Hi, I need you to design our next aircraft: a hand-launched fixed-wing mapping drone with a 3 m span. Surveyors and forestry offices order them from us one at a time, each with its own equipment, about 40 a year in all. One person drives out in an estate car, so no piece may be longer than 1.8 m or wider than 0.9 m. That person puts it together in ten minutes with two or three keys and throws it. It flies for two hours on one charge. We can't use fuel near houses.

It carries a mapping camera: body 56 x 58 x 38 mm, lens 46 mm across and 22 long, 250 g, 12 V, 1/4-20 socket in its side. Allow 0.5 kg of payload there. Pictures must be sharp, and the camera must stay level when the aircraft banks 20 degrees. Take-off mass without the payload is 8.5 kg at most, and the structure must stand 4 g in gusts. There's never a runway. It has to come down in a clearing 60 m across with 15 m trees around it, in 5 m/s of wind, on stubble or wet grass, with the camera unharmed. That must also work if the motor or the main supply quits, and the wind mustn't drag the aircraft about afterwards.

Parts and labour should stay near €6,000 without the camera. We're a small light-fabrication and machining workshop. We can't lay up or cure composites, and with orders this small I won't pay for moulds. Customers will break things, so I'd like to send them a part, not take back an aircraft.

# The design

**What decides the structure**

1. **Coming down between trees.** Gliding in over 15 m trees at 12:1 takes 180 m, so wheels and a belly landing both lose. I choose a parachute. A 1.5 m annular canopy should give about 5.3 m/s. Opened at 30 m, it drifts 5 × 30 / 5.3 = 28 m in the stated wind.

2. **The landing is harder than the flight.** The mass budget is 6.8 kg, so 6.8 × 5.3² / 2 = 96 J. Payload and a heavier build, at 0.5 kg each, make this 7.8 × 5.7² / 2 = 127 J, and I size for that. A foam keel 160 × 60 and 115 deep takes it in about 66 mm of crush, at a mean of 127 / 0.066 = 1.9 kN. I estimate 3.0 kN at the end. At that force a keel 90 deep would take only 127 × 90 / 115 = 99 J. For the parts inside I count the 3.0 kN on 6.8 kg, which is harsher: 44 g net of the weight, or 1,060 N on the battery. At 4 g each outer wing panel lifts only 75 N.

**Layout**

3. **One tube, wing above, pod below.** A moulded fuselage needs moulds. A pusher puts the propeller near the canopy's lines and moves 365 g of motor aft. A 30 mm aluminium tube therefore carries the motor in front and a 22 mm boom behind. The canopy sits over the wing, near the balance point.

4. **Three wing panels.** Two halves of 1.5 m would fit the car, but their joint would lie where bending is greatest and the canopy needs room. I use a 1,170 centre panel and two outer panels of 915.

**A wing without laminate**

5. **Skins.** They are 0.5 mm birch plywood on 2 × 4 spruce stringers. Skins of 1 mm would add 1.44 m² × 0.5 mm × 700 kg/m³ = 0.5 kg; the 27 m of stringers weigh 0.1 kg.

6. **Centre spar.** I estimate up to 195 N·m at the root in a landing. Caps of 20 × 1.5, with centres 23.2 apart, see 195,000 / (23.2 × 30) = 280 MPa. 6061 yields near 240, so they are 7075, at 455. Spruce fails even as a solid bar 20 wide that fills the 24.8 between the skins: 195,000 / 2,050 mm³ = 95 MPa, against a bending strength of about 70. The outer panels have spruce caps. What these see in a landing, just outboard of the joiners' sleeves, is still to be worked out.

7. **Panel joints.** A 14 × 2.5 tube of 7075 carries an estimated 87 N·m: 87,000 / 223 mm³ = 390 MPa. A 1.5 wall would see 520 and yield. One screw locks each panel, 130 from the joint, where the tube hardly bends.

8. **Boom root.** An estimated 160 N·m would put 590 MPa in the bare 22 × 0.8 boom. A second tube, 20 × 0.8 and 330 long, bonded inside, brings this to 340.

**Power and balance**

9. **Battery and pod.** Two hours at an estimated 175 W take 350 Wh; a six-cell 20 Ah pack holds 444. Its bay passes 94 × 69, for a swollen pack. That diagonal is 116.6, which sets the pod's 117 bore. The pack lies far forward. Four 5 mm foam pads behind it can be moved to its front, each trimming the balance 1.8 aft.

10. **Motor.** Cruise needs at most 175 / (2π × 79 rev/s) = 0.35 N·m; the motor gives 1.2 at 50 A, so it drives directly, on its own bearings. The 432 mm propeller clears the keel's sole by 56, less than the keel's crush of 66 in the heaviest landing, so its blades fold.

**Moving parts**

11. **Control surfaces.** Tape hinges and 1:1 linkages need no bearings. Full elevator takes about 0.08 N·m at 16 m/s and 0.2 at 25. The servo is rated 0.15 and peaks at 0.35, so full elevator at high speed is for moments only.

12. **Canopy gear.** One servo draws the lid's bolt, and a 40 N spring throws the pack out. After landing, a second bolt frees the bridle's lever. The bridle pulls 7 from the lever's pin and the bolt holds it at 36, so 350 N becomes 68 N on the bolt. With friction of 0.2 on two faces that needs 27 N, against the servo's peak of 33. The lid's bolt needs about 8 N, against 15 rated. The opening shock, up to 800 N, goes through a milled 7075 keeper and the front wing bolts to the tube. Aluminium sleeves let these bolts clamp only metal.

13. **Camera.** It tilts ±25° in two ball bearings. With 0.5 kg of payload 32 below the axis it needs 0.5 × 9.81 × 0.032 × sin 25° = 0.07 N·m, against 0.1 rated. Four damping balls of 2.4 N/mm carry 0.31 kg at 28 Hz, well below the propeller's 79 to 123. A door closes the belly before landing.

14. **Supply and leads.** A small backup pack keeps the autopilot, the pilot's receiver, both canopy servos and the camera door's servo alive. Motor leads run forward in the tube and tail leads aft in the boom. Plugs at the wing joints, pylon, pod and flight servos let these come away.

**Making 40 a year without moulds**

- Ribs, frames and skins are laser-cut. Skins curve only one way, so they bend hot over simple forms.
- Pod, hump, camera mount and servo covers are sintered nylon, with walls of 1.2 to 1.5 on the shells. They need no tooling, and single pieces can be reprinted.
- Tubes are sawn and drilled in jigs; clamps, keeper and yoke are milled from bar.
- Motor, controller, servos, radios, parachute, bearings and fasteners are bought.

**Assembly**

1. Bond each panel on its lower skin, with the centre sleeves and all pin blocks set in the master jig, and close it with the upper one. Build the tail likewise.
2. Join boom and tube, pull the leads, and fit the motor.
3. Slide the camera and avionics chassis into the pod and hang the pod between two pylon plates.
4. Fit the tail and centre panel, bond on the hump, and pack the parachute.
5. Lock the joiners in the master jig and slide the outer panels on over epoxy. Once it has cured, lock these panels to the centre one.
6. Fit battery, nose cone and propeller.

**Service**

- The wing bolts turn through holes in the shut lid, so the centre panel comes off with the canopy packed.
- Two screws free the nose cone, and the battery slides out forward.
- The camera's screw is reached through a side hatch.

**Check against the brief**

- Span 3 m: met, 3,000.
- Largest piece: met, 1,560 long and 714 wide against 1,800 and 900.
- Mass: budget 6.8 kg against 8.5; to be weighed. Plywood and nylon may add half a kilogram.
- Two hours: 444 Wh for 350; to be tested.
- Hand launch: missed on calm days; in wind, to be tested. Stall is near 11 m/s, so a throw needs thrust and headwind. A throw that is broken off ends the push too, but then the hand brakes the aircraft. The autopilot therefore holds the propeller still until it has felt the push end and no braking follow, so that no blade turns while the aircraft is in the hand. This costs height; how much is to be tested. For calm days, may we add a rubber launching line, with the propeller waiting until the line has dropped?
- Payload: to be tested. Counted on top of the camera, 0.5 kg moves the balance from about 82 to 89 behind the leading edge, near the rear limit, which must be worked out before such a flight, and raises the landing force.
- 4 g: joiners see 75 N × 0.425 m = 32 N·m, or 143 MPa; the whole wing is to be load-tested.
- Camera fit and supply: met, a pocket of 56.6 × 58.6 for the 56 × 58 body, and 12 V × 0.8 A = 9.6 W for its assumed 4 W and the video transmitter's 3 W; the rest charges the backup pack.
- Camera level at 20°: met, ±25° of travel. Sharpness: to be tested. With 0.5 kg more, the damping balls sag by 0.8 of the 1.5 that the mount's stops leave, so a heavy payload may need stiffer ones.
- Clearing, and camera unharmed: to be tested by drops on stubble and wet grass, also with 5 m/s of drift, in which so deep a keel may fold sideways; it must then be made wider, and of softer foam, so that it pushes no harder. The thinnest margin worked out so far is at the lead hole in the main tube, an estimated 440 MPa against 455, even with a sleeve behind it. That is for 3.0 kN on 6.8 kg. With payload and a heavier build the keel takes the 127 J at the same 3.0 kN, which slows 7.8 kg less hard. Tail and outer panels may then weigh 7.8 / 6.8 = 1.15 times their budget before tube and joiners are strained more; they are to be weighed. An estimate so near yield doesn't show that the tube holds: before release, the stress at the hole must be worked out with these weights, and if it comes out no lower, the tube needs a thicker wall.
- Motor or supply failure, and release in wind: provided for; to be tested. Fed by the main supply alone, an open camera door would stay open in the landing. Its servo therefore hangs on the backup pack's rail, and the autopilot shuts the door when the main supply drops.
- Ten minutes, two or three keys: two keys, of 2 and 3 mm, and a third of 4 if the camera travels apart; time to be tested.
- €6,000: not costed. Plywood, printed nylon and stock tube serve it by avoiding moulds.
- Spare parts: met for bolted and plugged units; a broken wing skin means a new panel, whose fit is to be tested. A joiner bonded in place on its own aircraft would be sure to fit only that one. All joiners, the centre panels' sleeves and the incidence pins' blocks are therefore bonded in one master jig, so that panels interchange. The keel is bonded to the pod's front shell, the boom to the main tube and the hump to the centre panel, so each of these pairs is sent as one.

Two more trade-offs: the keel, though cut back under its rear end, leaves the camera only about 20° of view ahead, so the picture's short side must lie along the flight. Does it, with the camera's socket facing left as the cradle holds it? And the slim 36 mm motor must prove its 50 A.

The model below has neither the launching line, which waits for your word, nor stiffer damping balls, which wait for a trial with a heavy payload. The first throw waits until the propeller's late start has been tried with the blades off, also in throws that are broken off, and the jig must stand before the first wing is bonded.

design.py (build123d, millimetres) builds the pieces and their assembly, and ends with product, the parts list, where each made piece names the folder of its shop programs. Its other words: bodies: what moves as one, the first standing still; joins: how the copies of a body hold; joints: a tree, each at 0 in the pose drawn; after: joints that move first; holds_by: the pair that keeps a setting, or hand, or load; loose: taken away before the rest moves; stops: copies that meet at the end of a range; loops: pins that close a linkage; springs: their two ends; cables: drawn only; order: each copy with the way it comes from, and how far; show: about six seconds of the product at work; along: threaded on before the wire is fixed; in_place: wound, tied or threaded where it sits; yearly: how many are made in a year; spec: the ratings, loads, sizes and flows of such a product; aside: pushed off its place meanwhile; drives: what moves each axis; tools: tool points with their payload; balances: it walks, flies, swims or balances. Part 1 of 5:

FILE: design.py
"""Hand-launched fixed-wing mapping drone of 3 m span. x runs forward from the wing's leading edge, y to the left wing, z up."""

import math
from functools import cache

from build123d import *


# ---- Layout
AXIS_Z = 272  # the tube's axis above the skid's sole
WING_LIFT, POD_DROP, TAILPLANE_LIFT = 20, 97, 20  # from the tube's axis
SIDES = (1, -1)  # left, right
GLUE = 0.05
SKIN = 0.5
PLY, THIN_PLY = 3, 2
NOSE_R = 4.5  # of every leading edge, round its dowel
CLEAR_M2, CLEAR_M3, CLEAR_M4, PILOT = 2.3, 3.4, 4.5, 1.8
INSERT_M3, INSERT_M4 = (4, 4), (5, 6)  # hole, length

# ---- Wing; its z = 0 is the flat underside
HALF_SPAN, JOINT_Y, JOINT_GAP = 1500, 585, 0.2
ROOT_CHORD, TIP_CHORD, TIP_SWEEP, TIP_RISE = 264, 185, 22, 24
WING_FOIL = [(1, 0, 0), (0.105, 0, 100), (0, 0.022, NOSE_R), (0.052, 0.069, 15),
             (0.12, 0.0845, 150), (0.205, 0.094, 130), (0.41, 0.094, 460), (0.705, 0.063, 620)]  # aft, up (in chords), blend radius
FOIL_NOSE, FOIL_TAIL = 5.1, 5.3  # the foil's sharp corners lie this far beyond the two edges
SPAR_X, CENTRE_CAP, OUTER_CAP, CENTRE_WEB = -72, (20, 1.5), (12, 4), 4
CENTRE_RIB_YS = (46.5, 176.5, 306.5, 436.5)
OUTER_RIB_YS = (733.5, 860, 1010, 1120, 1235, 1365)
RIB_HOLES, RIB_MARGIN, RIB_TAIL = (0.2, 0.52, 0.61), 4, 12  # in chords from the nose
# Stringers leave 20 of bare skin where it is strained most: there it buckles at 9 MPa, and carries 7 at 4 g.
STRINGER, BAY_SHARES = (2, 4), (0.475, 0.56)  # these two lower ones stop at the bays
STRINGER_SHARES = [(0.155, 0.39, *BAY_SHARES, 0.655, last) for last in (0.8, 0.77)]  # lower and upper, in chords from the nose
STRINGER_LS = {"Centre stringer": 536, "Outer stringer": 648, "Long bay stringer": 309, "Short bay stringer": 164}
STRINGER_STARTS = ((45.5, 45.5, 272.5), (588.5, 974.5, 601))  # in the centre and the outer panel: whole, short and long
TENON_H = 10
SLEEVE_X, SLEEVE_Z, SLEEVE_D, SLEEVE_BORE, SLEEVE_L = -91, 14.5, 16, 14.2, 150
JOINER_D, JOINER_WALL, LOCK_Y, JOINER_CHAMFER, SLEEVE_CHAMFER = 14, 2.5, 130, 1, 0.5
LOCK_HOLE, LOCK_ACCESS, LOCK_WASHER, LOCK_L = 5.5, 12, (9, 0.8), 18  # the hole leaves 1.25 along the span and 9 degrees to each side
DOUBLER_T, DOUBLER_REAR, FILLER_H = 6, -112, 12
WING_EDGE_STRIP, TAIL_EDGE_STRIP = (1.5, 11.5), (3, 15)  # from the trailing edge
PIN_X, PIN_Z, PIN_D, PIN_L, PIN_BLOCK = -190, 7.5, 4, 24, (16, 12, 10)
PLUG_X, PLUG_Z, WING_PLUG = -137, 12, (16, 8, 10)
WING_BOLT_XS, WING_BOLT_Y, BOLT_SEAT_Z, BOLT_SLEEVE_D, BOLT_SLEEVE_WALL = (-56, -222), 12, 20, 7, 1.2
BOLT_BLOCKS = ((-42, -61.9, 18.5), (-211, -233, 5.5))  # front, rear, top
CHANNEL_X = -93  # leads enter the wing here
GPS_X, GPS_Y, GPS_SIZE, GPS_PAD = -141, 241, (28, 28, 10), 2
PITOT, PITOT_XY, PITOT_BEND, PITOT_DROP, PITOT_REACH = (4, 1.5), (15, -11), 10, 24, 70  # under the right wing, clear of the propeller's wash
PITOT_BASE, PITOT_BARB, STATIC_PORT = (8, 5), (2, 5), 28  # across and high; from the tip
AIRSPEED_SIZE, AIRSPEED_X, RECEIVER, RECEIVER_Y = (24, 18, 10), -6, (36, 18, 7), 12
AILERON_Y, AILERON_L, AILERON_CHORD, AILERON_BEVEL, WING_TAIL_ANGLE = 965, 530, 30, 23, 12

# ---- Tail; the fin is drawn like a tailplane half, with y as its height
TAIL_NOSE_ANGLE, TAIL_REAR_ANGLE, TAIL_CREST_R, TAIL_EDGE = 5, 3, 230, 1.2
TAILPLANE = (0, 357, -954, -1016, -1170)  # root y, tip y, leading edge at root and tip, trailing edge
FIN = (11.5, 234, -799, -892, -1021)
FLAP_CHORD, FLAP_BEVEL, FLAP_SPAR = 61, 30, 8  # elevator and rudder
TAILPLANE_RIB_YS, TAILPLANE_SPAR_X, TAIL_CENTRE_Y = (110, 230), -1038, 22
TAIL_SCREW_XS, TAIL_SCREW_Y, TAIL_SEAT_Z = (-985, -1076), 17, 4.5
TAIL_SADDLE_XS, TAIL_PIN_X, TAIL_INSERT_Z = (-975, -1093.5), -1085, -7.5
FIN_RIB_YS, FIN_ROOT_TOP, FIN_NOTCH_X, RUDDER_FOOT = (114, 174), 44, -950, 30.5
FITTING_XS, FITTING_W, FITTING_R, TANG_T, TANG_TOP, FIN_SCREW_Z, FIN_SEAT = (-823, -923), 10, 13.5, 5, 38, 31, 4.2
ELEVATOR_HORN_Y, RUDDER_HORN_Y, ELEVATOR_RIBS, RUDDER_RIBS = 90, 94, 10, 6  # two riblets hold each horn's tang
ELEVATOR_LEAD_X, RUDDER_LEAD_X, LEAD_HOLE, PLUG_HOLE = -1059, -892, 6, 8.4

# ---- Servos and linkages
BIG_SERVO = dict(length=29, width=13, offset=7.5, lugs=40, pitch=34.5, below=20, arm_z=8)
SMALL_SERVO = dict(length=23, width=12, offset=5.5, lugs=32, pitch=28, below=18, arm_z=7)
LUG_T, ARM_T, CASE_TOP, SPLINE_D = 2, 2, 5, 5
ARM_L, SERVO_DEPTH, AILERON_REACH, TAIL_REACH = 15, 2.5, 87.5, 47.5  # reach: from the hinge to the servo's axis
CLEVIS_PIN, CLEVIS_PIN_L, CLEVIS_GAP, CLEVIS_L, CLEVIS_W = 1.6, 8, 11.3, 18, 5
COVER, COVER_T, BAY, COVER_SCREWS, COVER_SHIFT = (46, 59), 1.2, (42, 46), (34, 52.5), 16
HINGE_GAP, HINGE_SPAR, STRIP_W, STRIP_T = 0.5, 6, 16, 0.3
CRANK_R, CRANK_SWING, CRANK_PIN = 6.5, 44, 2
SERVO_PLUG, SERVO_PLUG_GRIP, SERVO_PLUG_XY = (6.5, 4, 8), 4, (1, -19.2)  # on the cover
HORN_TANG_X, HORN_TANG, MORTISE_HOLES = -14, (8, 2.4), 11  # from the hinge; long, deep

TUBE_D, TUBE_WALL, TUBE_XS = 30, 1, (246, -250)
BOOM_D, BOOM_WALL, BOOM_XS = 22, 0.8, (-203, -1092)
FIT, PLUG_PLAY = 0.05, 0.35  # on turned faces, and in a drawn tube's bore
BOOM_SCREW_X, GROMMET_X, GROMMET_HOLE = -240, -190.5, 18
BOOM_SLEEVE_FRONT, BOOM_SLEEVE_BORE = -150, 24  # the sleeve reaches past the grommet's hole, and is wider there for the leads
BOOM_DOUBLER_D, BOOM_DOUBLER_WALL, BOOM_DOUBLER_L = 20, 0.8, 330
SADDLE_W, SADDLE_R, SADDLE_Y, SADDLE_SCREW_X, SADDLE_SCREW_Z, SADDLE_THREAD = 18, 18, 22, 5.5, 13, 7
SADDLE_LUG, FITTING_LUG, SLIT = (6, 23.5, 27.5, 4.5), (5, 19, 22.5, 3.2), 1.5  # half width, screw, foot, blend radius
SADDLE_PIN, FITTING_PIN = (3, 6), (2, 6)  # these set wing and fin square to the tailplane
PYLON_T, POD_LUG_XS, POD_LUG_Z = 2, (-20, -225), -33
PYLON_PLUG, PYLON_PLUG_GRIP, PYLON_PLUG_X, PYLON_PLUG_Z = (16, 6, 10), 8, -95, -26  # the wing's leads part here
TAIL_PLUG = (12, 6, 10)  # the leads of tail and throttle part from the pod here
ESC_XS, ESC_W, ESC_H, ESC_STRAP_XS = (-118, -173), 34, 14, (-128, -168)

# ---- Nose; its z runs forward from the back of the spinner's plate
NOSE_X, YOKE_TURN, HANGING_FOLD, FULL_FOLD = 346, 75.5, 20, 97
MOTOR_D, MOTOR_BACK, MOTOR_SHAFT, MOTOR_CROSS, BELL_PCD = 36, -84, 6, (19, 25), 24
MOUNT_FLANGE, MOUNT_SEAT, MOUNT_END, MOUNT_SCREW_Z = -88, -100, -123, -116
MOUNT_HOLE, BUSH_BORE, MOUNT_BORE, MOUNT_FLUTE = 13, 11, 28.2, (8, 9.5)  # the tube is bored for the mount; the flutes' width and floor
LEAD_SLOT, LEAD_SLOT_END, LEAD_SLOPE, LEAD_OUTLET, LEAD_OUTLET_R = 8, -109, 50, (8, 9, 5), 19.5  # the motor's leads leave its base low on the left
MOTOR_PLUG, MOTOR_PLUG_GRIP = (13, 13, 12), 8
HOUSING_END, HOUSING_EDGE = -170, 0.8
SPINNER_D, SPINNER_PILOT, PLATE_T = 34, 32, 2
SPINNER_OUTLINE = ((SPINNER_D / 2, PLATE_T), (14.2, 22), (3.8, 44))  # one arc
SPINNER_INSIDE = ((SPINNER_PILOT / 2, PLATE_T), (SPINNER_PILOT / 2, 6), (12.5, 21), (9, 30), (6.5, 32.5), (6, 32.5))
SPINNER_SEAT, SPINNER_RECESS, SPINNER_SLOT, SPINNER_THREAD = 38, 6, (15.4, 24.5), 10
STUD_D, STUD_ZS, DRIVER_R, SHAFT_OUT, DRIVE_PIN, DRIVE_PIN_R = 8, (21, 32), 8.5, 6, (2, 8), 6.2
YOKE_Z, YOKE_T, YOKE_W, YOKE_CORNER, BLADE_PIN_R, BLADE_ROOT, BLADE_BOSS = 14, 10, 15, 1.6, 45, 8, 5
BLADE_BOLT_L, BLADE_BOLT_PLAIN = 20, 14.5  # the blade turns on the plain shank
PROP_PITCH = 203  # 17 x 8 inch
BLADE_ROWS = ((12, 9, 6), (23, 16, 4.4), (41, 26, 3.4), (68, 31, 2.8), (99, 29, 2.2), (131, 23, 1.7), (158, 14, 1.2), (171, 6, 0.8))  # from the pin, chord, thickness

POD_R, POD_WALL, POD_PARALLEL = 60, 1.5, (131, -270)  # parallel up to the nose seam, so that the battery's mouth has the full bore
POD_NOSE = ((178, 36), (195, 3))
POD_TAIL = ((-339, 55.5), (-398, 39.5), (-487, 2))
NOSE_SEAM, MID_SEAM, TAIL_SEAM = POD_PARALLEL[0], -110, POD_TAIL[0][0]
SPIGOT_L, CONE_SCREW_IN, CONE_SEATS, MID_SCREW_X, MID_SEAT = 7, 12, (59.6, 56.4), -116, 59.6
BATTERY, BATTERY_X, BATTERY_Z, BATTERY_CORNER, BATTERY_ROOM = (200, 90, 65), 41, -2, 3, 4  # room: for a pack that is so much wider and higher
STRAP_XS, STRAP_W, STOP_BAR = (96, -14), 20, (8, 10)
TRAY_W, RUNNER_Y, RUNNER_H, RUNNER_TAB_XS, TAB_L = 72, 24, 9, (126, 41, -44), 16
FINGER_TAB, FINGER_TAB_Y, RAIL_FLARE, RAIL_LIP = (14, 18), 23, (10, 2.5), 6
XT90, XT90_GRIP, SOCKET_X, SOCKET_Z, ARMING_X, ESC_SOCKET_X = (21, 10, 14), 12, 130, -44, -102, -74
BATTERY_FRAME_X, CAMERA_FRAME_X, REAR_FRAME_X, SUNK_HEAD = -79.5, -123.5, -250.5, 6.72
BATTERY_FRAME = (51.5, 45, -42)  # radius, half width, foot
BATTERY_PAD, BATTERY_PADS = (74, 62, 5), 4  # each pad that is moved in front of the battery trims the balance 1.8 aft
CHASSIS_PLAY, CHASSIS_LUG, CHASSIS_LUG_R, CHASSIS_LUG_ANGLE = 0.4, (9, 8), 52.5, 39
DECK_Z, DECK_W, AVIONICS_Z, AVIONICS_END = 44, 70, -29.5, -330
FRONT_SLOT_X, FRONT_SLOT, REAR_SLOT_X, REAR_SLOT = -96, (19, 42), -195, (18, 16)  # leads leave the pod here
HATCH_X, HATCH, HATCH_SCREW_X = -190, (62, 44), 25
SKID_X, SKID, SKID_END_R, SKID_TOP, SKID_BEVEL = -68, (160, 60), 18, -50, (10, 25)  # under the balance point, and ahead of what the camera sees
FLOOR_XS, FLOOR_T, FLOOR_TOP, KEEL_FRAME_T, KEEL_FRAME_TOP = (8, -20, -48, -93), 2.4, -48, 4, 25  # over the keel, below the battery's leads
CAMERA_X, TILT_Z, CAMERA, CAMERA_FOOT, LENS, TRIPOD_Z = -190, -10, (56, 58, 38), -12, (46, 22), 12
CRADLE_ENDS, YOKE_REAR, YOKE_TOP, ISOLATOR_H, ISOLATOR_GRID = (32.5, -31), -36.5, 40, 10, (56, 44)  # from the camera's middle
# Hollow damping balls. Four of 2.4 N/mm carry the gimbal's 0.31 kg at 28 Hz, and four of 0.4 N/mm the autopilot's 40 g at 31 Hz; the propeller turns at 79 to 123 Hz.
CAMERA_BALL, AUTOPILOT_BALL = dict(d=12, wall=1.2, seat=8, neck=6, bore=3), dict(d=10, wall=0.6, seat=5, neck=3.2, bore=1.2)
YOKE_PLATE, CRADLE_SIDE, CRADLE_LEDGE, CRADLE_ENTRY = 2.5, 3, (3, 16, 2.5), 1.5
BRACKET_FLANGE, BRACKET_SCREW_Y, SNUBBER, SNUBBER_GAP = 8, 13, (12, 6), 1.5
WINDOW, DOOR_R, DOOR_ANGLE, DOOR_FRONT, DOOR_WEB = (64, 72), 57.7, 45, -152, 2.5
DOOR_T, DOOR_OPEN, DOOR_TONGUE = 1.2, 90, 15  # tongue: degrees to each side
BOARD_T, BOARD_CORNER = 1.6, 3
AUTOPILOT, AUTOPILOT_HOLES, AUTOPILOT_X = 76, 66, -292
POWER_BOARD, POWER_HOLES, SPACER_L = (76, 64), (66, 54), 4
POWER_PORTS = {"battery plus": (-27, 14), "battery minus": (16, 16), "controller plus": (-6, 16), "controller minus": (6, 16),
               "autopilot": (-17, -24), "servo rail": (31.5, -16)}
AUTOPILOT_PORTS = {"receiver": (-20, 33), "gps": (-6, 33), "airspeed": (8, 33), "backup": (-31, 23), "power": (19, 23),
                   "telemetry": (-20, -33), "video": (-7, -33), "camera": (6, -33), "servo rail": (-31, -24.5)}
OUTPUTS = ("right aileron", "lid latch", "camera tilt", "rudder", "throttle", "elevator", "camera door", "canopy release", "left aileron")
OUTPUT_X, OUTPUT_PITCH, LANE_PITCH = -31, 4.2, 2.8
BATTERY_VOLTS, FULL_THROTTLE_AMPS = 22.2, 50
AERIAL_POSTS = {"telemetry": ((79, 10, 1), -360, 20), "video": ((30, 8, 1), -435, 0)}  # dipole, x, y
RADIO, VIDEO, RADIO_Y, BACKUP, BACKUP_Z = (57, 30, 12), (36, 20, 8), 27, (12, 44, 17), 8.5

# ---- Hump, in the wing's coordinates
HUMP_W, HUMP_WALL = 114, 1.2
LID_RIB, LID_HOOP_X = (2.4, 5), -196  # thick, deep
HUMP_ROWS = ((-1, 12), (-7, 35), (-20, 59), (-45, 78), (-75, 87), (-110, 89), (-150, 83), (-190, 69), (-222, 53), (-246, 36), (-264, 20))  # x, height
SEAM_X, SEAM_Z, SEAM_SLOPE, SEAM_GAP = -130, 48, 7, 0.5
LID_HINGE, LID_OPEN, KNUCKLE_R, KNUCKLE_W, HINGE_PIN = (-230, 0, 52), 189.8, 3.5, 15.4, (3, 30)  # open, the lid's ridge lies on the boom, below the bridle
KEY_HOLE = 4.5  # over each wing bolt: the centre panel comes off with the lid shut, and the bolts stay in it
WELL_XS, WELL_W, WELL_FLOOR, LATCH_DECK, PACK_GAP = (-104, -209), 84, 2, 43, (3, 6)
EJECTOR_STROKE, SPRING = 38, (70, 30, 2.2, 3, 128)  # large and small end, wire, fitted, free: 40 N, 28 N at the end of the stroke, 1.3 J
PISTON_T, PISTON_PLAY, PILOT_CHUTE_Z, ANCHOR = 2.5, 0.4, 75, (10, 34, 2)
SLIDER, SLIDER_NECK, SLIDER_Y, GUIDE_L, GUIDE_YS, GUIDE_TOP = (15, 1.5, 12), 10, 41.6, 20, (36.5, 43.9), 50  # the piston runs in two T-slots
STOP_PIN, STOP_PIN_Y = (2, GUIDE_L), 38.5  # across each slot
FOOT_D, STEM_D, SAFETY_PIN, SAFETY_PIN_Z, SAFETY_PIN_SLOPE = 12, 7, (2, 50, 18), -2, 4  # wire, shank, ring; it slopes away from the wing, for the fingers
LATCH_XS, LATCH_Y, BOLT_X, BOLT_W, BOLT_T, BOLT_HEAD = (-80, -66), 25.5, 5.6, 4, 2, (9, 7)  # the lid's bolt and the canopy's
BOLT_L, BOLT_PLAY, BOLT_BEVEL, TONGUE, TONGUE_FLARE = 26.5, 0.25, (1, 30), (9, 4), 0.8
KEEPER_XS, KEEPER_HALVES, KEEPER_T, KEEPER_SLOT, KEEPER_SCREW = (-26, -91.5), (14.5, 17.4), 8, (-86.5, 5), (-73, 10)  # the slot's end and width
THROAT, THROAT_R, KEEPER_EDGE, LEVER_EDGE = (7, 16), 2.5, 2, 1.5  # every edge that the bridle can touch is rounded
LEVER_X, LEVER_ARM, LEVER_T, LEVER_TOE, LEVER_OPEN, LEVER_STOP_X = -30, 7, 4, 4, 121.8, -24  # arm: from the pin to the bridle's eye
BRIDLE_D, FRONT_LEG, BALANCE_X, RING_LEAD = 3, 600, -82, 10  # the canopy's ring stands so far ahead of the balance point, against the tail's drag

# ---- Sizes that follow
DOWEL_D = 2 * (NOSE_R - SKIN) - 2 * GLUE
PANEL_L = HALF_SPAN - JOINT_Y
ROOT_Y = JOINT_Y + JOINT_GAP
TRAY_Z = BATTERY_Z - BATTERY[2] / 2 - PLY / 2
COVER_FLOOR = SERVO_DEPTH - BIG_SERVO["width"] / 2
EJECTOR_X = sum(WELL_XS) / 2
LATCH_STROKE = 2 * CRANK_R * math.sin(math.radians(CRANK_SWING))
BOLT_Z = SMALL_SERVO["arm_z"] + ARM_T + 0.3  # above the servo's lugs
ROD_TILT = {reach: math.degrees(math.atan2(SERVO_DEPTH, reach)) for reach in (AILERON_REACH, TAIL_REACH)}
ROD_L = {reach: round(math.hypot(reach, SERVO_DEPTH) - 2 * CLEVIS_GAP) for reach in (AILERON_REACH, TAIL_REACH)}

X, Y, Z = Vector(1, 0, 0), Vector(0, 1, 0), Vector(0, 0, 1)
ALL = (-2000, 2000)
CUT, KEEP = Mode.SUBTRACT, Mode.INTERSECT
UP = (Align.CENTER, Align.CENTER, Align.MIN)


# ================================================================ Features that many pieces share

def tan(degrees):
    return math.tan(math.radians(degrees))


def about(middle, size):
    return middle - size / 2, middle + size / 2


def polar(radius, degrees):
    return radius * math.cos(math.radians(degrees)), radius * math.sin(math.radians(degrees))


def at(origin, up=Z, along=None):
    """The place whose z points up and whose x points along."""
    return Plane(origin, x_dir=along, z_dir=up).location


def block(xs, ys, zs, mode=Mode.ADD):
    """A box between limits."""
    with Locations((sum(xs) / 2, sum(ys) / 2, sum(zs) / 2)):
        Box(*(abs(b - a) for a, b in (xs, ys, zs)), mode=mode)


def boss(start, way, diameter, length, mode=Mode.ADD):
    """A cylinder from a point along a direction."""
    with Locations(at(start, way)):
        Cylinder(diameter / 2, length, align=UP, mode=mode)


def hole(start, way, diameter, depth):
    boss(start, way, diameter, depth, CUT)


def drilled(start, way, diameter, depth):
    """A blind hole that ends in the drill's point."""
    hole(start, way, diameter, depth)
    with Locations(at(Vector(start) + way * depth, way)):
        Cone(diameter / 2, 0, diameter / 2 / tan(59), align=UP, mode=CUT)


def insert_seat(start, way, insert, screw, depth):
    hole(start, way, *insert)
    hole(start, way, screw, depth)


def turned(*corners, mode=Mode.ADD):
    """A ring or round of (radius, z) corners about z."""
    with BuildSketch(Plane.XZ) as profile:
        Polygon(*corners, align=None)
    revolve(profile.sketch, Axis.Z, mode=mode)


def prism(plane, corners, length, mode=Mode.ADD):
    """A polygon drawn out evenly to both sides of its plane."""
    with BuildSketch(plane) as outline:
        Polygon(*corners, align=None)
    extrude(outline.sketch, length / 2, both=True, mode=mode)


def window(place, size, radius, depth, mode=CUT):
    """A rounded rectangle, or a circle, drawn out evenly to both sides of a place."""
    with BuildSketch(Plane(place)) as outline:
        Circle(radius) if math.isclose(2 * radius, size[0]) else RectangleRounded(*size, radius)
    extrude(outline.sketch, depth / 2, both=True, mode=mode)


def notch(xs, ys, mode=CUT):
    """A rectangle between limits, in a sketch."""
    with Locations((sum(xs) / 2, sum(ys) / 2)):
        Rectangle(abs(xs[1] - xs[0]), abs(ys[1] - ys[0]), mode=mode)


def circles(diameter, *centres):
    with Locations(*centres):
        Circle(diameter / 2, mode=CUT)


def grid(size, middle=(0, 0)):
    return [(middle[0] + i * size[0] / 2, middle[1] + j * size[1] / 2) for i in SIDES for j in SIDES]


def profile_of(form, plane):
    """The section of a body, in the coordinates of the plane that cuts it."""
    return plane.to_local_coords(form.intersect(plane).faces()[0])


def limits(face, x):
    """How low and how high a section reaches at x."""
    box = face.intersect(Edge.make_line((x, -500), (x, 500))).edges()[0].bounding_box()
    return box.min.Y, box.max.Y


def strip(corners, length):
    """A sawn strip along y."""
    with BuildPart() as piece:
        prism(Plane.XZ, corners, length)
    return piece.part


def batten(width, height, length):
    with BuildPart() as piece:
        Box(width, length, height)
    return piece.part


def tube(diameter, bore, length):
    """A tube along y, about its middle."""
    with BuildPart() as piece:
        boss((0, -length / 2, 0), Y, diameter, length)
        if bore:
            hole((0, -length / 2, 0), Y, bore, length)
    return piece.part


def mirrored(left):
    with BuildPart() as right:
        add(left)
        mirror(about=Plane.XZ, mode=Mode.REPLACE)
    return right.part


def blended(root, tip, radii, inset):
    """The tapering body between two foils, with its long edges blended, and shrunk by inset."""
    with BuildPart() as form:
        ConvexPolyhedron([*root, *tip])
        for a, b, radius in zip(root, tip, radii):
            if radius:
                fillet(form.edges().sort_by_distance((a + b) / 2)[0], radius)
        if inset:
            offset(amount=-inset, kind=Kind.INTERSECTION)
    return form.part


def skins(outside, inside, span, trailing):
    """The lower and the upper skin of a panel; they meet along the leading edge."""
    with BuildPart() as shell:
        add(outside)
        add(inside, mode=CUT)
        block(ALL, span, ALL, KEEP)
        split(bisect_by=trailing)
        nose = min(shell.faces().filter_by(GeomType.CYLINDER), key=lambda face: face.radius).axis_of_rotation
        with Locations(at(nose.position, nose.direction.cross(X), nose.direction)):
            Box(5000, 4 * NOSE_R, 0.02, mode=CUT)
    return shell.solids().sort_by(Axis.Z)


def dowel_line(form, ys):
    """The ends of a panel's leading-edge dowel."""
    nose = min(form.faces().filter_by(GeomType.CYLINDER), key=lambda face: face.radius).axis_of_rotation
    way = nose.direction / nose.direction.Y
    return [nose.position + way * (y - nose.position.Y) for y in ys]


def dowel(ends):
    """A dowel short enough for its square ends to clear the ribs."""
    way = ends[1] - ends[0]
    return tube(DOWEL_D, 0, math.floor(way.length - DOWEL_D * math.hypot(way.X, way.Z) / way.Y - 2 * GLUE))


def between(a, b):
    """The place midway whose y runs from a to b."""
    way = (b - a).normalized()
    return at((a + b) / 2, X.cross(way), way.cross(X.cross(way)))


def flipped(place):
    """The same place on the right side, for a piece that is symmetric about its own XZ plane."""
    plane = Plane(place)
    origin, up, along = (Vector(v.X, -v.Y, v.Z) for v in (plane.origin, plane.z_dir, plane.x_dir))
    return at(origin, up, along)


def both(*places):
    return [*places, *map(flipped, places)]


def cover_place(hinge, reach, hand=1):
    """A servo cover's place, from its horn's: x forward along the skin, y along the hinge, z into the panel."""
    return hinge * Location((reach - BIG_SERVO["offset"], -hand * COVER_SHIFT, 0), (0, 0, 0 if hand > 0 else 180))


def bay_opening(place):
    """The opening under a cover, and the holes of its screws."""
    window(place, BAY, 2, 4)
    with Locations(place):
        for x, y in grid(COVER_SCREWS):
            hole((x, y, -2), Z, 2.6, 4)


# ================================================================ Wing

def panel_share(y):
    return (y - JOINT_Y) / PANEL_L


def chord_at(y):
    return ROOT_CHORD + (TIP_CHORD - ROOT_CHORD) * panel_share(y)


def trailing_point(y):
    return Vector(-TIP_SWEEP * panel_share(y) - chord_at(y), y, TIP_RISE * panel_share(y))


def wing_foil(y, station):
    """At y, the corners of the foil that the outer panel has at that station."""
    edge, length = trailing_point(station), chord_at(station) + FOIL_NOSE + FOIL_TAIL
    return [Vector(edge.X - FOIL_TAIL + (1 - aft) * length, y, edge.Z + up * length) for aft, up, radius in WING_FOIL]


@cache
def centre_form(inset=0):
    return blended(*(wing_foil(side * (JOINT_Y + 9), JOINT_Y) for side in SIDES), [row[2] for row in WING_FOIL], inset)


@cache
def outer_form(inset=0):
    return blended(*(wing_foil(y, y) for y in (JOINT_Y - 9, HALF_SPAN + 9)), [row[2] for row in WING_FOIL], inset)


def spar_line(y):
    """The inner faces of the lower and the upper skin at the spar."""
    edge = trailing_point(y)
    return edge.Z + SKIN, edge.Z + max(row[1] for row in WING_FOIL) * (chord_at(y) + FOIL_NOSE + FOIL_TAIL) - SKIN


def web_line(y, cap):
    low, high = spar_line(y)
    return low + cap[1] + 2 * GLUE, high - cap[1] - 2 * GLUE


UNDERSIDE = Vector(0, -TIP_RISE, PANEL_L).normalized()
HINGE_AHEAD = (trailing_point(HALF_SPAN) - trailing_point(JOINT_Y)).normalized().cross(UNDERSIDE)
AILERON_HINGE = at(trailing_point(AILERON_Y) + HINGE_AHEAD * AILERON_CHORD, UNDERSIDE, HINGE_AHEAD)
CENTRE_INSIDE = (-JOINT_Y + PLY, JOINT_Y - PLY)
OUTER_INSIDE = (ROOT_Y + PLY, HALF_SPAN - PLY)
BAY_W = 2 * CENTRE_RIB_YS[0] - PLY
WEB_BACK = SPAR_X - PLY / 2  # the rear faces of all three webs are in line
DOUBLER_YS = [rib + side * ((PLY + DOUBLER_T) / 2 + GLUE)
              for rib, side in zip((CENTRE_RIB_YS[-1], JOINT_Y - PLY / 2, ROOT_Y + PLY / 2, OUTER_RIB_YS[0]), 2 * SIDES)]


@cache
def centre_skins():
    return skins(centre_form(), centre_form(SKIN), (-JOINT_Y, JOINT_Y), Plane.YZ.offset(-ROOT_CHORD))


@cache
def outer_skins():
    return skins(outer_form(), outer_form(SKIN), (ROOT_Y, HALF_SPAN), Plane(trailing_point(JOINT_Y), z_dir=HINGE_AHEAD))


def make_centre_lower_skin():
    with BuildPart() as skin:
        add(centre_skins()[0])
        for side in SIDES:
            for x in WING_BOLT_XS:
                hole((x, side * WING_BOLT_Y, -1), Z, BOLT_SLEEVE_D + 0.3, 3)
            hole((SLEEVE_X, side * (JOINT_Y - LOCK_Y), -1), Z, LOCK_ACCESS, 3)
        window(Pos(CHANNEL_X, 0, 0), (19, 44), 3, 4)
        hole((EJECTOR_X, 0, -1), Z, FOOT_D + 1, 3)
        for side in SIDES:
            bay_opening(Pos(GPS_X, side * GPS_Y, 0))
    return skin.part


def make_centre_left_skin():
    """The upper skin's halves meet under the hump."""
    with BuildPart() as skin:
        add(centre_skins()[1])
        block(ALL, (GLUE / 2, JOINT_Y), ALL, KEEP)
        front, rear = SPAR_X - CENTRE_CAP[0] / 2 - 2, WELL_XS[1] - 0.5  # the parachute's well
        window(Pos((front + rear) / 2, 0, 0), (front - rear, BAY_W - 2), 2, 100)
        for x in WING_BOLT_XS:
            hole((x, WING_BOLT_Y, 0), Z, 12, 50)
    return skin.part


def make_centre_right_skin():
    return mirrored(make_centre_left_skin())


def aileron_cutout():
    with Locations(AILERON_HINGE):
        block((HINGE_GAP, -2 * AILERON_CHORD), about(0, AILERON_L + 2), (-5, 20), CUT)


def make_left_lower_skin():
    with BuildPart() as skin:
        add(outer_skins()[0])
        aileron_cutout()
        bay_opening(cover_place(AILERON_HINGE, AILERON_REACH))
    return skin.part


def make_left_upper_skin():
    with BuildPart() as skin:
        add(outer_skins()[1])
        aileron_cutout()
    return skin.part


def make_right_lower_skin():
    return mirrored(make_left_lower_skin())


def make_right_upper_skin():
    return mirrored(make_left_upper_skin())


@cache
def wing_section(station):
    """What fits between the skins; the centre panel has the section of the joint throughout."""
    return profile_of(outer_form(SKIN + 2 * GLUE), Plane.XZ.offset(-max(station, JOINT_Y)))


def stringer_runs(panel):
    """The stringers of the centre (0) or the outer (1) panel's left side, the lower ones first: name, skin, share of the chord, and both ends."""
    whole, short, long = STRINGER_STARTS[panel]
    kinds = {False: [(list(STRINGER_LS)[panel], whole)], True: [("Short bay stringer", short), ("Long bay stringer", long)]}
    return [(name, skin, share, (start, start + STRINGER_LS[name])) for skin in (0, 1) for share in STRINGER_SHARES[skin]
            for name, start in kinds[not skin and share in BAY_SHARES]]


@cache
def stringer_seat(station, skin, share):
    """In a section, where a stringer lies on the lower (0) or the upper (1) skin; its y points into the wing."""
    station = max(station, JOINT_Y)
    x = trailing_point(station).X + (1 - share) * chord_at(station)
    behind, here, ahead = (limits(wing_section(station), x + step)[skin] for step in (-1, 0, 1))
    return Location((x, here), math.degrees(math.atan2(ahead - behind, 2)) + 180 * skin)


def stringer_notches(station, panel, play=0):
    for name, skin, share, ends in stringer_runs(panel):
        if ends[0] < station < ends[1]:
            with Locations(stringer_seat(station, skin, share)):
                notch(about(0, STRINGER[0] + 6 * GLUE + play), (-1, STRINGER[1] + 2 * GLUE + play))


def make_stringer(name):
    return batten(*STRINGER, STRINGER_LS[name])


def wing_rib(station, cap, web=PLY, end=False, sleeve=False, pin_play=0, tip=False):
    """A rib that laps half way over the spar's web. An end rib keeps its nose; the others stop at the dowel, and are notched for the stringers."""
    outline = wing_section(station)
    low, high = web_line(station, cap)
    nose, chord = trailing_point(station).X + chord_at(station), chord_at(station)
    in_aileron = abs(station - AILERON_Y) < AILERON_L / 2
    with BuildPart() as rib:
        with BuildSketch(Plane.XZ):
            add(outline)
            notch((nose - chord + (AILERON_CHORD + HINGE_SPAR + 0.8 if in_aileron else 4 if end else RIB_TAIL), -500), ALL)
            if tip:
                notch(about(SPAR_X, PLY + 2 * GLUE), about((low + high) / 2, TENON_H + 4 * GLUE))
            else:
                notch(about(SPAR_X, cap[0] + 4 * GLUE), (-50, low + GLUE))
                notch(about(SPAR_X, cap[0] + 4 * GLUE), (high - GLUE, 90))
                notch((WEB_BACK - GLUE, WEB_BACK + web + GLUE), (-50, (low + high) / 2 + GLUE))
            if sleeve:
                circles(SLEEVE_D + 3 * GLUE, (SLEEVE_X, SLEEVE_Z))
            if pin_play:
                circles(PIN_D + pin_play, (PIN_X, PIN_Z))
                notch(about(PLUG_X, WING_PLUG[0] + 3 * GLUE), about(PLUG_Z, WING_PLUG[1] + 3 * GLUE))
            if not end:
                notch((nose - NOSE_R - DOWEL_D / 2 - 0.2, 500), ALL)
                stringer_notches(*((station, 1) if station > JOINT_Y else (CENTRE_RIB_YS[0], 0)))
                for share in RIB_HOLES:
                    floor, roof = limits(outline, nose - share * chord)
                    circles(math.floor(roof - floor - 2 * RIB_MARGIN), (nose - share * chord, (floor + roof) / 2))
        extrude(amount=PLY / 2, both=True)
    return rib.part


def make_centre_rib():
    return wing_rib(JOINT_Y, CENTRE_CAP, CENTRE_WEB, sleeve=True)


def make_joint_rib():
    return wing_rib(JOINT_Y, CENTRE_CAP, CENTRE_WEB, end=True, sleeve=True, pin_play=0.3)


def make_root_rib():
    return wing_rib(ROOT_Y + PLY / 2, OUTER_CAP, end=True, sleeve=True, pin_play=0.15)


def make_outer_rib(number):
    return wing_rib(OUTER_RIB_YS[number - 1], OUTER_CAP, sleeve=number == 1)


def make_tip_rib():
    return wing_rib(HALF_SPAN - PLY / 2, OUTER_CAP, end=True, tip=True)


def make_centre_web():
    low, high = web_line(JOINT_Y, CENTRE_CAP)
    with BuildPart() as web:
        with BuildSketch(Plane.YZ):
            notch((-JOINT_Y, JOINT_Y), (low, high), Mode.ADD)
            for y in (*CENTRE_RIB_YS, JOINT_Y - PLY / 2):
                for side in SIDES:
                    notch(about(side * y, PLY + 2 * GLUE), ((low + high) / 2, 90))
        extrude(amount=CENTRE_WEB / 2, both=True)
    return web.part


def make_outer_web():
    end = OUTER_INSIDE[1] - GLUE
    (root_low, root_high), (tip_low, tip_high) = web_line(ROOT_Y, OUTER_CAP), web_line(end, OUTER_CAP)
    with BuildPart() as web:
        with BuildSketch(Plane.YZ):
            Polygon((ROOT_Y, root_low), (end, tip_low), (end, tip_high), (ROOT_Y, root_high), align=None)
            notch((end, HALF_SPAN), about(sum(web_line(HALF_SPAN - PLY / 2, OUTER_CAP)) / 2, TENON_H), Mode.ADD)
            for y in (ROOT_Y + PLY / 2, *OUTER_RIB_YS):
                notch(about(y, PLY + 2 * GLUE), (sum(web_line(y, OUTER_CAP)) / 2 - GLUE, 90))
        extrude(amount=PLY / 2, both=True)
    return web.part


def make_centre_cap():
    return batten(*CENTRE_CAP, 2 * JOINT_Y)


def make_outer_cap():
    return batten(*OUTER_CAP, math.floor(OUTER_INSIDE[1] - ROOT_Y))


def make_centre_leading_edge():
    return dowel(dowel_line(centre_form(), CENTRE_INSIDE))


def make_outer_leading_edge():
    return dowel(dowel_line(outer_form(), OUTER_INSIDE))


def make_sleeve():
    """Its mouth is at -y. The hole takes the lock screw in the centre panel, and the joiner's epoxy in the outer one."""
    with BuildPart() as sleeve:
        add(tube(SLEEVE_D, SLEEVE_BORE, SLEEVE_L))
        chamfer(sleeve.faces().sort_by(Axis.Y)[0].inner_wires()[0].edges(), SLEEVE_CHAMFER)
        hole((0, LOCK_Y - SLEEVE_L / 2, SLEEVE_D), -Z, LOCK_HOLE, 2 * SLEEVE_D)
    return sleeve.part


def make_sleeve_filler():
    """About the sleeve's axis: a cove that beds the sleeve against the spar's web."""
    length = SLEEVE_L - 2 * (PLY + DOUBLER_T) - 1
    with BuildPart() as filler:
        block((0, WEB_BACK - SLEEVE_X - GLUE), about(0, length), about(0, FILLER_H))
        hole((0, -length / 2, 0), Y, SLEEVE_D + 2 * GLUE, length)
    return filler.part


def doubler(ys, *caps):
    """Beside a rib, from skin to skin round a sleeve's end; it fits the wing at each of ys."""
    with BuildPart() as piece:
        with BuildSketch(Plane.XZ):
            notch((WEB_BACK - GLUE, DOUBLER_REAR), ALL, Mode.ADD)
            for y in ys:
                add(wing_section(y), mode=KEEP)
                for cap in caps:
                    low, high = web_line(y, cap)
                    notch(about(SPAR_X, cap[0] + 4 * GLUE), (-50, low + GLUE))
                    notch(about(SPAR_X, cap[0] + 4 * GLUE), (high - GLUE, 90))
            stringer_notches(ys[0], int(ys[0] > JOINT_Y), play=0.3)
            circles(SLEEVE_D + 3 * GLUE, (SLEEVE_X, SLEEVE_Z))
        extrude(amount=DOUBLER_T / 2, both=True)
    return piece.part


def make_joint_doubler():
    return doubler((DOUBLER_YS[0], OUTER_INSIDE[0] + DOUBLER_T), CENTRE_CAP, OUTER_CAP)


def make_outer_doubler():
    return doubler(about(DOUBLER_YS[3], DOUBLER_T), OUTER_CAP)


def make_joiner():
    """Its free end, at -y, is locked where it hardly bends. It is bonded into the outer panel last, while it is locked in the master jig."""
    with BuildPart() as joiner:
        add(tube(JOINER_D, JOINER_D - 2 * JOINER_WALL, 2 * SLEEVE_L - 2))
        chamfer(joiner.faces().sort_by(Axis.Y)[0].outer_wire().edges(), JOINER_CHAMFER)
        hole((0, -LOCK_Y - JOINT_GAP / 2, -JOINER_D), Z, 3, 2 * JOINER_D)
    return joiner.part


def make_pin_block():
    with BuildPart() as piece:
        Box(*PIN_BLOCK)
        hole((0, -PIN_BLOCK[1] / 2, 0), Y, PIN_D + 0.1, PIN_BLOCK[1])
    return piece.part


def bolt_block(number):
    front, rear, top = BOLT_BLOCKS[number]
    with BuildPart() as piece:
        block((front, rear), about(0, BAY_W - 2 * GLUE), (SKIN, top))
        for side in SIDES:
            hole((WING_BOLT_XS[number], side * WING_BOLT_Y, 0), Z, BOLT_SLEEVE_D + 2 * GLUE, top)
    return piece.part


def make_front_bolt_block():
    return bolt_block(0)


def make_rear_bolt_block():
    return bolt_block(1)


def make_front_bolt_sleeve():
    """From the saddle to the keeper, so that the bolt clamps only metal."""
    return make_ring(BOLT_SLEEVE_D, BOLT_SLEEVE_D - 2 * BOLT_SLEEVE_WALL, KEEPER.position.Z)


def make_rear_bolt_sleeve():
    return make_ring(BOLT_SLEEVE_D, BOLT_SLEEVE_D - 2 * BOLT_SLEEVE_WALL, BOLT_SEAT_Z)


def wing_depth(x):
    """The wing's thickness at x ahead of the aileron's hinge."""
    return (x + AILERON_CHORD + FOIL_TAIL) * tan(WING_TAIL_ANGLE)


def inner_wedge(depth, rear, front):
    """The corners of what fits between two skins."""
    floor = SKIN + GLUE
    return [(rear, floor), (front, floor), (front, depth(front) - floor - 0.02), (rear, depth(rear) - floor - 0.02)]


def make_aileron_spar():
    return strip(inner_wedge(wing_depth, HINGE_GAP, HINGE_GAP + HINGE_SPAR), AILERON_L + 2)


def make_aileron_end_rib():
    return strip(inner_wedge(wing_depth, 8 - AILERON_CHORD, HINGE_GAP + HINGE_SPAR), PLY)


def wing_edge_strip(length):
    """Closes the trailing edge; drawn from the line of the aileron's hinge."""
    return strip(inner_wedge(wing_depth, *(x - AILERON_CHORD for x in WING_EDGE_STRIP)), length)


INNER_STRIP_YS = (math.ceil(OUTER_INSIDE[0] - AILERON_Y), -AILERON_L / 2 - 1.5 - PLY)  # from the aileron's middle
TIP_STRIP_YS = (AILERON_L / 2 + 1, OUTER_INSIDE[1] - AILERON_Y)


def make_centre_edge_strip():
    return wing_edge_strip(2 * CENTRE_INSIDE[1] - 1)


def make_inner_edge_strip():
    return wing_edge_strip(INNER_STRIP_YS[1] - INNER_STRIP_YS[0])


def make_tip_edge_strip():
    return wing_edge_strip(TIP_STRIP_YS[1] - TIP_STRIP_YS[0])


TANG_SLOT = (HORN_TANG[0] + ARM_T + 4 * GLUE, ARM_T + 4 * GLUE)
MORTISE_XS = [HORN_TANG_X + HORN_TANG[0] * (k / (MORTISE_HOLES - 1) - 0.5) for k in range(MORTISE_HOLES)]


def aileron_blank():
    shoulder = -HINGE_GAP - wing_depth(-3) * tan(AILERON_BEVEL)
    return strip([(-AILERON_CHORD, 0), (-HINGE_GAP, 0), (shoulder, wing_depth(shoulder)), (-AILERON_CHORD, wing_depth(-AILERON_CHORD))], AILERON_L)


def make_aileron():
    """A row of holes makes the mortise for the horn's tang."""
    with BuildPart() as aileron:
        add(aileron_blank())
        for x in MORTISE_XS:
            drilled((x, 0, 0), Z, TANG_SLOT[1], HORN_TANG[1] + GLUE)
    return aileron.part


def plain_cover():
    window(Pos(0, 0, -COVER_T / 2), COVER, 3, COVER_T, Mode.ADD)
    for x, y in grid(COVER_SCREWS):
        hole((x, y, 0), -Z, 2.4, COVER_T)


def make_gps_cover():
    with BuildPart() as cover:
        plain_cover()
        window(Pos(0, 0, GPS_PAD / 2), GPS_SIZE[:2], 3, GPS_PAD, Mode.ADD)
    return cover.part


def make_pitot_cover():
    """Carries the pitot-static probe, its sensor and the pilot's receiver."""
    with BuildPart() as cover:
        plain_cover()
        boss((*PITOT_XY, 0), Z, PITOT_BASE[0] + 3, PITOT_BASE[1])
        hole((*PITOT_XY, -COVER_T), Z, PITOT_BASE[0] + 0.2, 10)
    return cover.part


# ================================================================ Tail

def leading_x(panel, y):
    root, tip, root_x, tip_x, edge = panel
    return root_x + (tip_x - root_x) * (y - root) / (tip - root)


def tail_foil(panel, y):
    nose = leading_x(panel, y) + NOSE_R / math.sin(math.radians(TAIL_NOSE_ANGLE)) - NOSE_R
    tail = panel[4] - TAIL_EDGE / 2 / tan(TAIL_REAR_ANGLE)
    crest = (nose - tail) * tan(TAIL_REAR_ANGLE) / (tan(TAIL_REAR_ANGLE) + tan(TAIL_NOSE_ANGLE))
    half = crest * tan(TAIL_NOSE_ANGLE)
    return [Vector(tail, y, 0), Vector(nose - crest, y, -half), Vector(nose, y, 0), Vector(nose - crest, y, half)]


@cache
def tail_form(panel, inset=0):
    return blended(tail_foil(panel, panel[0] - 3), tail_foil(panel, panel[1] + 3), (0, TAIL_CREST_R, NOSE_R, TAIL_CREST_R), inset)


def tail_hinge(panel, y):
    """On the lower skin at the hinge: x forward along that skin, z into the panel."""
    return Location((panel[4] + FLAP_CHORD, y, -TAIL_EDGE / 2 - FLAP_CHORD * tan(TAIL_REAR_ANGLE)), (0, TAIL_REAR_ANGLE, 0))


def tail_depth(x):
    return TAIL_EDGE + (x + FLAP_CHORD) * tan(2 * TAIL_REAR_ANGLE)


def hinge_spar_x(panel):
    """Where ribs meet the spar at the hinge."""
    return panel[4] + FLAP_CHORD + HINGE_GAP + HINGE_SPAR + 0.5


@cache
def tail_skins(panel):
    return skins(tail_form(panel), tail_form(panel, SKIN), panel[:2], Plane.YZ.offset(panel[4] + FLAP_CHORD + HINGE_GAP))


def tailplane_skin(number):
    with BuildPart() as skin:
        add(tail_skins(TAILPLANE)[number])
        for x in TAIL_SCREW_XS:
            hole((x, TAIL_SCREW_Y, -20), Z, 6.4, 40)
    return skin.part


def make_tailplane_skin():
    """Upper left and, turned over, lower right."""
    return tailplane_skin(1)


def make_tailplane_right_skin():
    return mirrored(tailplane_skin(1))


def make_tailplane_servo_skin():
    with BuildPart() as skin:
        add(tailplane_skin(0))
        bay_opening(cover_place(tail_hinge(TAILPLANE, ELEVATOR_HORN_Y), TAIL_REACH))
        hole((ELEVATOR_LEAD_X, TAIL_CENTRE_Y + 6, 0), -Z, PLUG_HOLE, 20)
    return skin.part


def fin_skin(number):
    with BuildPart() as skin:
        add(tail_skins(FIN)[number])
        block((FIN_NOTCH_X, FIN[4]), (0, RUDDER_FOOT), ALL, CUT)
        for x in FITTING_XS:
            block(about(x, FITTING_W + 0.6), (0, FITTING_R), ALL, CUT)
            if number:
                hole((x, FIN_SCREW_Z, 0), Z, 6.4, 20)
        if not number:
            bay_opening(cover_place(tail_hinge(FIN, RUDDER_HORN_Y), TAIL_REACH))
    return skin.part


def make_fin_left_skin():
    return fin_skin(0)


def make_fin_right_skin():
    return fin_skin(1)

def tail_rib(panel, y, tip=False):
    outline = profile_of(tail_form(panel, SKIN + GLUE), Plane.XZ.offset(-y - THIN_PLY / 2))
    sweep = math.atan2(panel[2] - panel[3], panel[1] - panel[0])
    with BuildPart() as rib:
        with BuildSketch(Plane.XZ):
            add(outline)
            notch((hinge_spar_x(panel), -2000), ALL)
            if not tip:
                notch((leading_x(panel, y + THIN_PLY / 2) - (NOSE_R + DOWEL_D / 2) / math.cos(sweep) - 0.4, 0), ALL)
                with Locations((hinge_spar_x(panel) + 35, 0)):
                    SlotOverall(40, 4, mode=CUT)
                if panel == TAILPLANE:
                    notch(about(TAILPLANE_SPAR_X, THIN_PLY + 2 * GLUE), (-20, GLUE))
        extrude(amount=THIN_PLY / 2, both=True)
    return rib.part


def make_tailplane_rib(number):
    return tail_rib(TAILPLANE, TAILPLANE_RIB_YS[number - 1])


def make_tailplane_tip_rib():
    return tail_rib(TAILPLANE, TAILPLANE[1] - THIN_PLY / 2, tip=True)


def make_fin_rib(number):
    return tail_rib(FIN, FIN_RIB_YS[number - 1])


def make_fin_tip_rib():
    return tail_rib(FIN, FIN[1] - THIN_PLY / 2, tip=True)


def make_tailplane_spar():
    with BuildPart() as spar:
        with BuildSketch(Plane.YZ):
            add(profile_of(tail_form(TAILPLANE, SKIN + 3 * GLUE), Plane.YZ.offset(TAILPLANE_SPAR_X)))
            notch((TAIL_CENTRE_Y + GLUE, TAILPLANE[1] - THIN_PLY - GLUE), ALL, KEEP)
            for y in TAILPLANE_RIB_YS:
                notch(about(y, THIN_PLY + 2 * GLUE), (0, 20))
        extrude(amount=THIN_PLY / 2, both=True)
    return spar.part


def make_tailplane_centre():
    rib, front = 1.2, TAILPLANE[2] - 14
    with BuildPart() as centre:
        add(tail_form(TAILPLANE, SKIN + GLUE))
        block((hinge_spar_x(TAILPLANE), 0), (0, TAIL_CENTRE_Y), ALL, KEEP)
        for xs in ((front, TAIL_SCREW_XS[0] + 5), (TAIL_SCREW_XS[0] - 5, TAILPLANE_SPAR_X + 1),
                   (TAILPLANE_SPAR_X - 1, TAIL_SCREW_XS[1] + 5), (TAIL_SCREW_XS[1] - 5, hinge_spar_x(TAILPLANE) + rib)):
            block(xs, (2.5, TAIL_CENTRE_Y - rib), ALL, CUT)
        for x in TAIL_SCREW_XS:
            hole((x, TAIL_SCREW_Y, -20), Z, CLEAR_M3, 40)
            hole((x, TAIL_SCREW_Y, TAIL_SEAT_Z), Z, 6.4, 10)
        mirror(about=Plane.XZ)
    return centre.part


def make_fin_root():
    rail, play = 1.5, 0.2
    with BuildPart() as root:
        add(tail_form(FIN, SKIN + GLUE))
        block((hinge_spar_x(FIN), 0), (FIN[0], FIN_ROOT_TOP), ALL, KEEP)
        block((FIN_NOTCH_X, FIN[4]), (0, RUDDER_FOOT), ALL, CUT)
        for xs in ((FITTING_XS[0] - 8, FITTING_XS[1] + 8), (FITTING_XS[1] - 8, FIN_NOTCH_X + rail)):
            block(xs, (FIN[0] + rail, FIN_ROOT_TOP - rail), ALL, CUT)
        hole((RUDDER_LEAD_X, 0, 0), Y, PLUG_HOLE, FIN_ROOT_TOP)
        for x in FITTING_XS:
            block(about(x, FITTING_W + 2 * play), (0, TANG_TOP + play), (TANG_T / 2, -TANG_T / 2 - play), CUT)
            block(about(x, FITTING_W + 0.6), (0, FITTING_R + FITTING_LUG[3] - 0.5), ALL, CUT)
            hole((x, FIN_SCREW_Z, -20), Z, CLEAR_M3, 40)
            hole((x, FIN_SCREW_Z, FIN_SEAT), Z, 6.4, 10)
    return root.part


TAILPLANE_INSIDE = (TAIL_CENTRE_Y, TAILPLANE[1] - THIN_PLY)
FIN_INSIDE = (FIN_ROOT_TOP, FIN[1] - THIN_PLY)
ELEVATOR_L, RUDDER_L = 2 * TAILPLANE[1], FIN[1] - RUDDER_FOOT
RUDDER_MIDDLE = RUDDER_FOOT + RUDDER_L / 2
FLAP_SHOULDER = -HINGE_GAP - tail_depth(-5) * tan(FLAP_BEVEL)


def make_tailplane_leading_edge():
    return dowel(dowel_line(tail_form(TAILPLANE), TAILPLANE_INSIDE))


def make_fin_leading_edge():
    return dowel(dowel_line(tail_form(FIN), FIN_INSIDE))


def make_tailplane_hinge_spar():
    return strip(inner_wedge(tail_depth, HINGE_GAP, HINGE_GAP + HINGE_SPAR), ELEVATOR_L)


def make_fin_hinge_spar():
    return strip(inner_wedge(tail_depth, HINGE_GAP, HINGE_GAP + HINGE_SPAR), RUDDER_L)


def flap_spar(length):
    rear_low, front_low, front_high, rear_high = inner_wedge(tail_depth, -FLAP_SPAR, FLAP_SHOULDER)
    return strip([rear_low, (-HINGE_GAP - SKIN, front_low[1]), front_high, rear_high], length)


def make_elevator_spar():
    return flap_spar(ELEVATOR_L)


def make_rudder_spar():
    return flap_spar(RUDDER_L)


def hinge_skin(length, horn_y):
    with BuildPart() as skin:
        add(batten(FLAP_CHORD - HINGE_GAP, SKIN, length))
        with BuildSketch():
            with Locations((HORN_TANG_X + (FLAP_CHORD + HINGE_GAP) / 2, horn_y)):
                SlotOverall(*TANG_SLOT)
        extrude(amount=SKIN, both=True, mode=CUT)
    return skin.part


def make_elevator_hinge_skin():
    return hinge_skin(ELEVATOR_L, ELEVATOR_HORN_Y)


def make_elevator_bevel_skin():
    return batten(FLAP_CHORD + FLAP_SHOULDER, SKIN, ELEVATOR_L)


def make_rudder_hinge_skin():
    return hinge_skin(RUDDER_L, RUDDER_HORN_Y - RUDDER_MIDDLE)


def make_rudder_bevel_skin():
    return batten(FLAP_CHORD + FLAP_SHOULDER, SKIN, RUDDER_L)


def make_riblet():
    return strip(inner_wedge(tail_depth, TAIL_EDGE_STRIP[1] + GLUE - FLAP_CHORD, -FLAP_SPAR - GLUE), THIN_PLY)


def tail_edge_strip(length):
    return strip(inner_wedge(tail_depth, *(x - FLAP_CHORD for x in TAIL_EDGE_STRIP)), length)


def make_elevator_edge_strip():
    return tail_edge_strip(ELEVATOR_L)


def make_rudder_edge_strip():
    return tail_edge_strip(RUDDER_L)
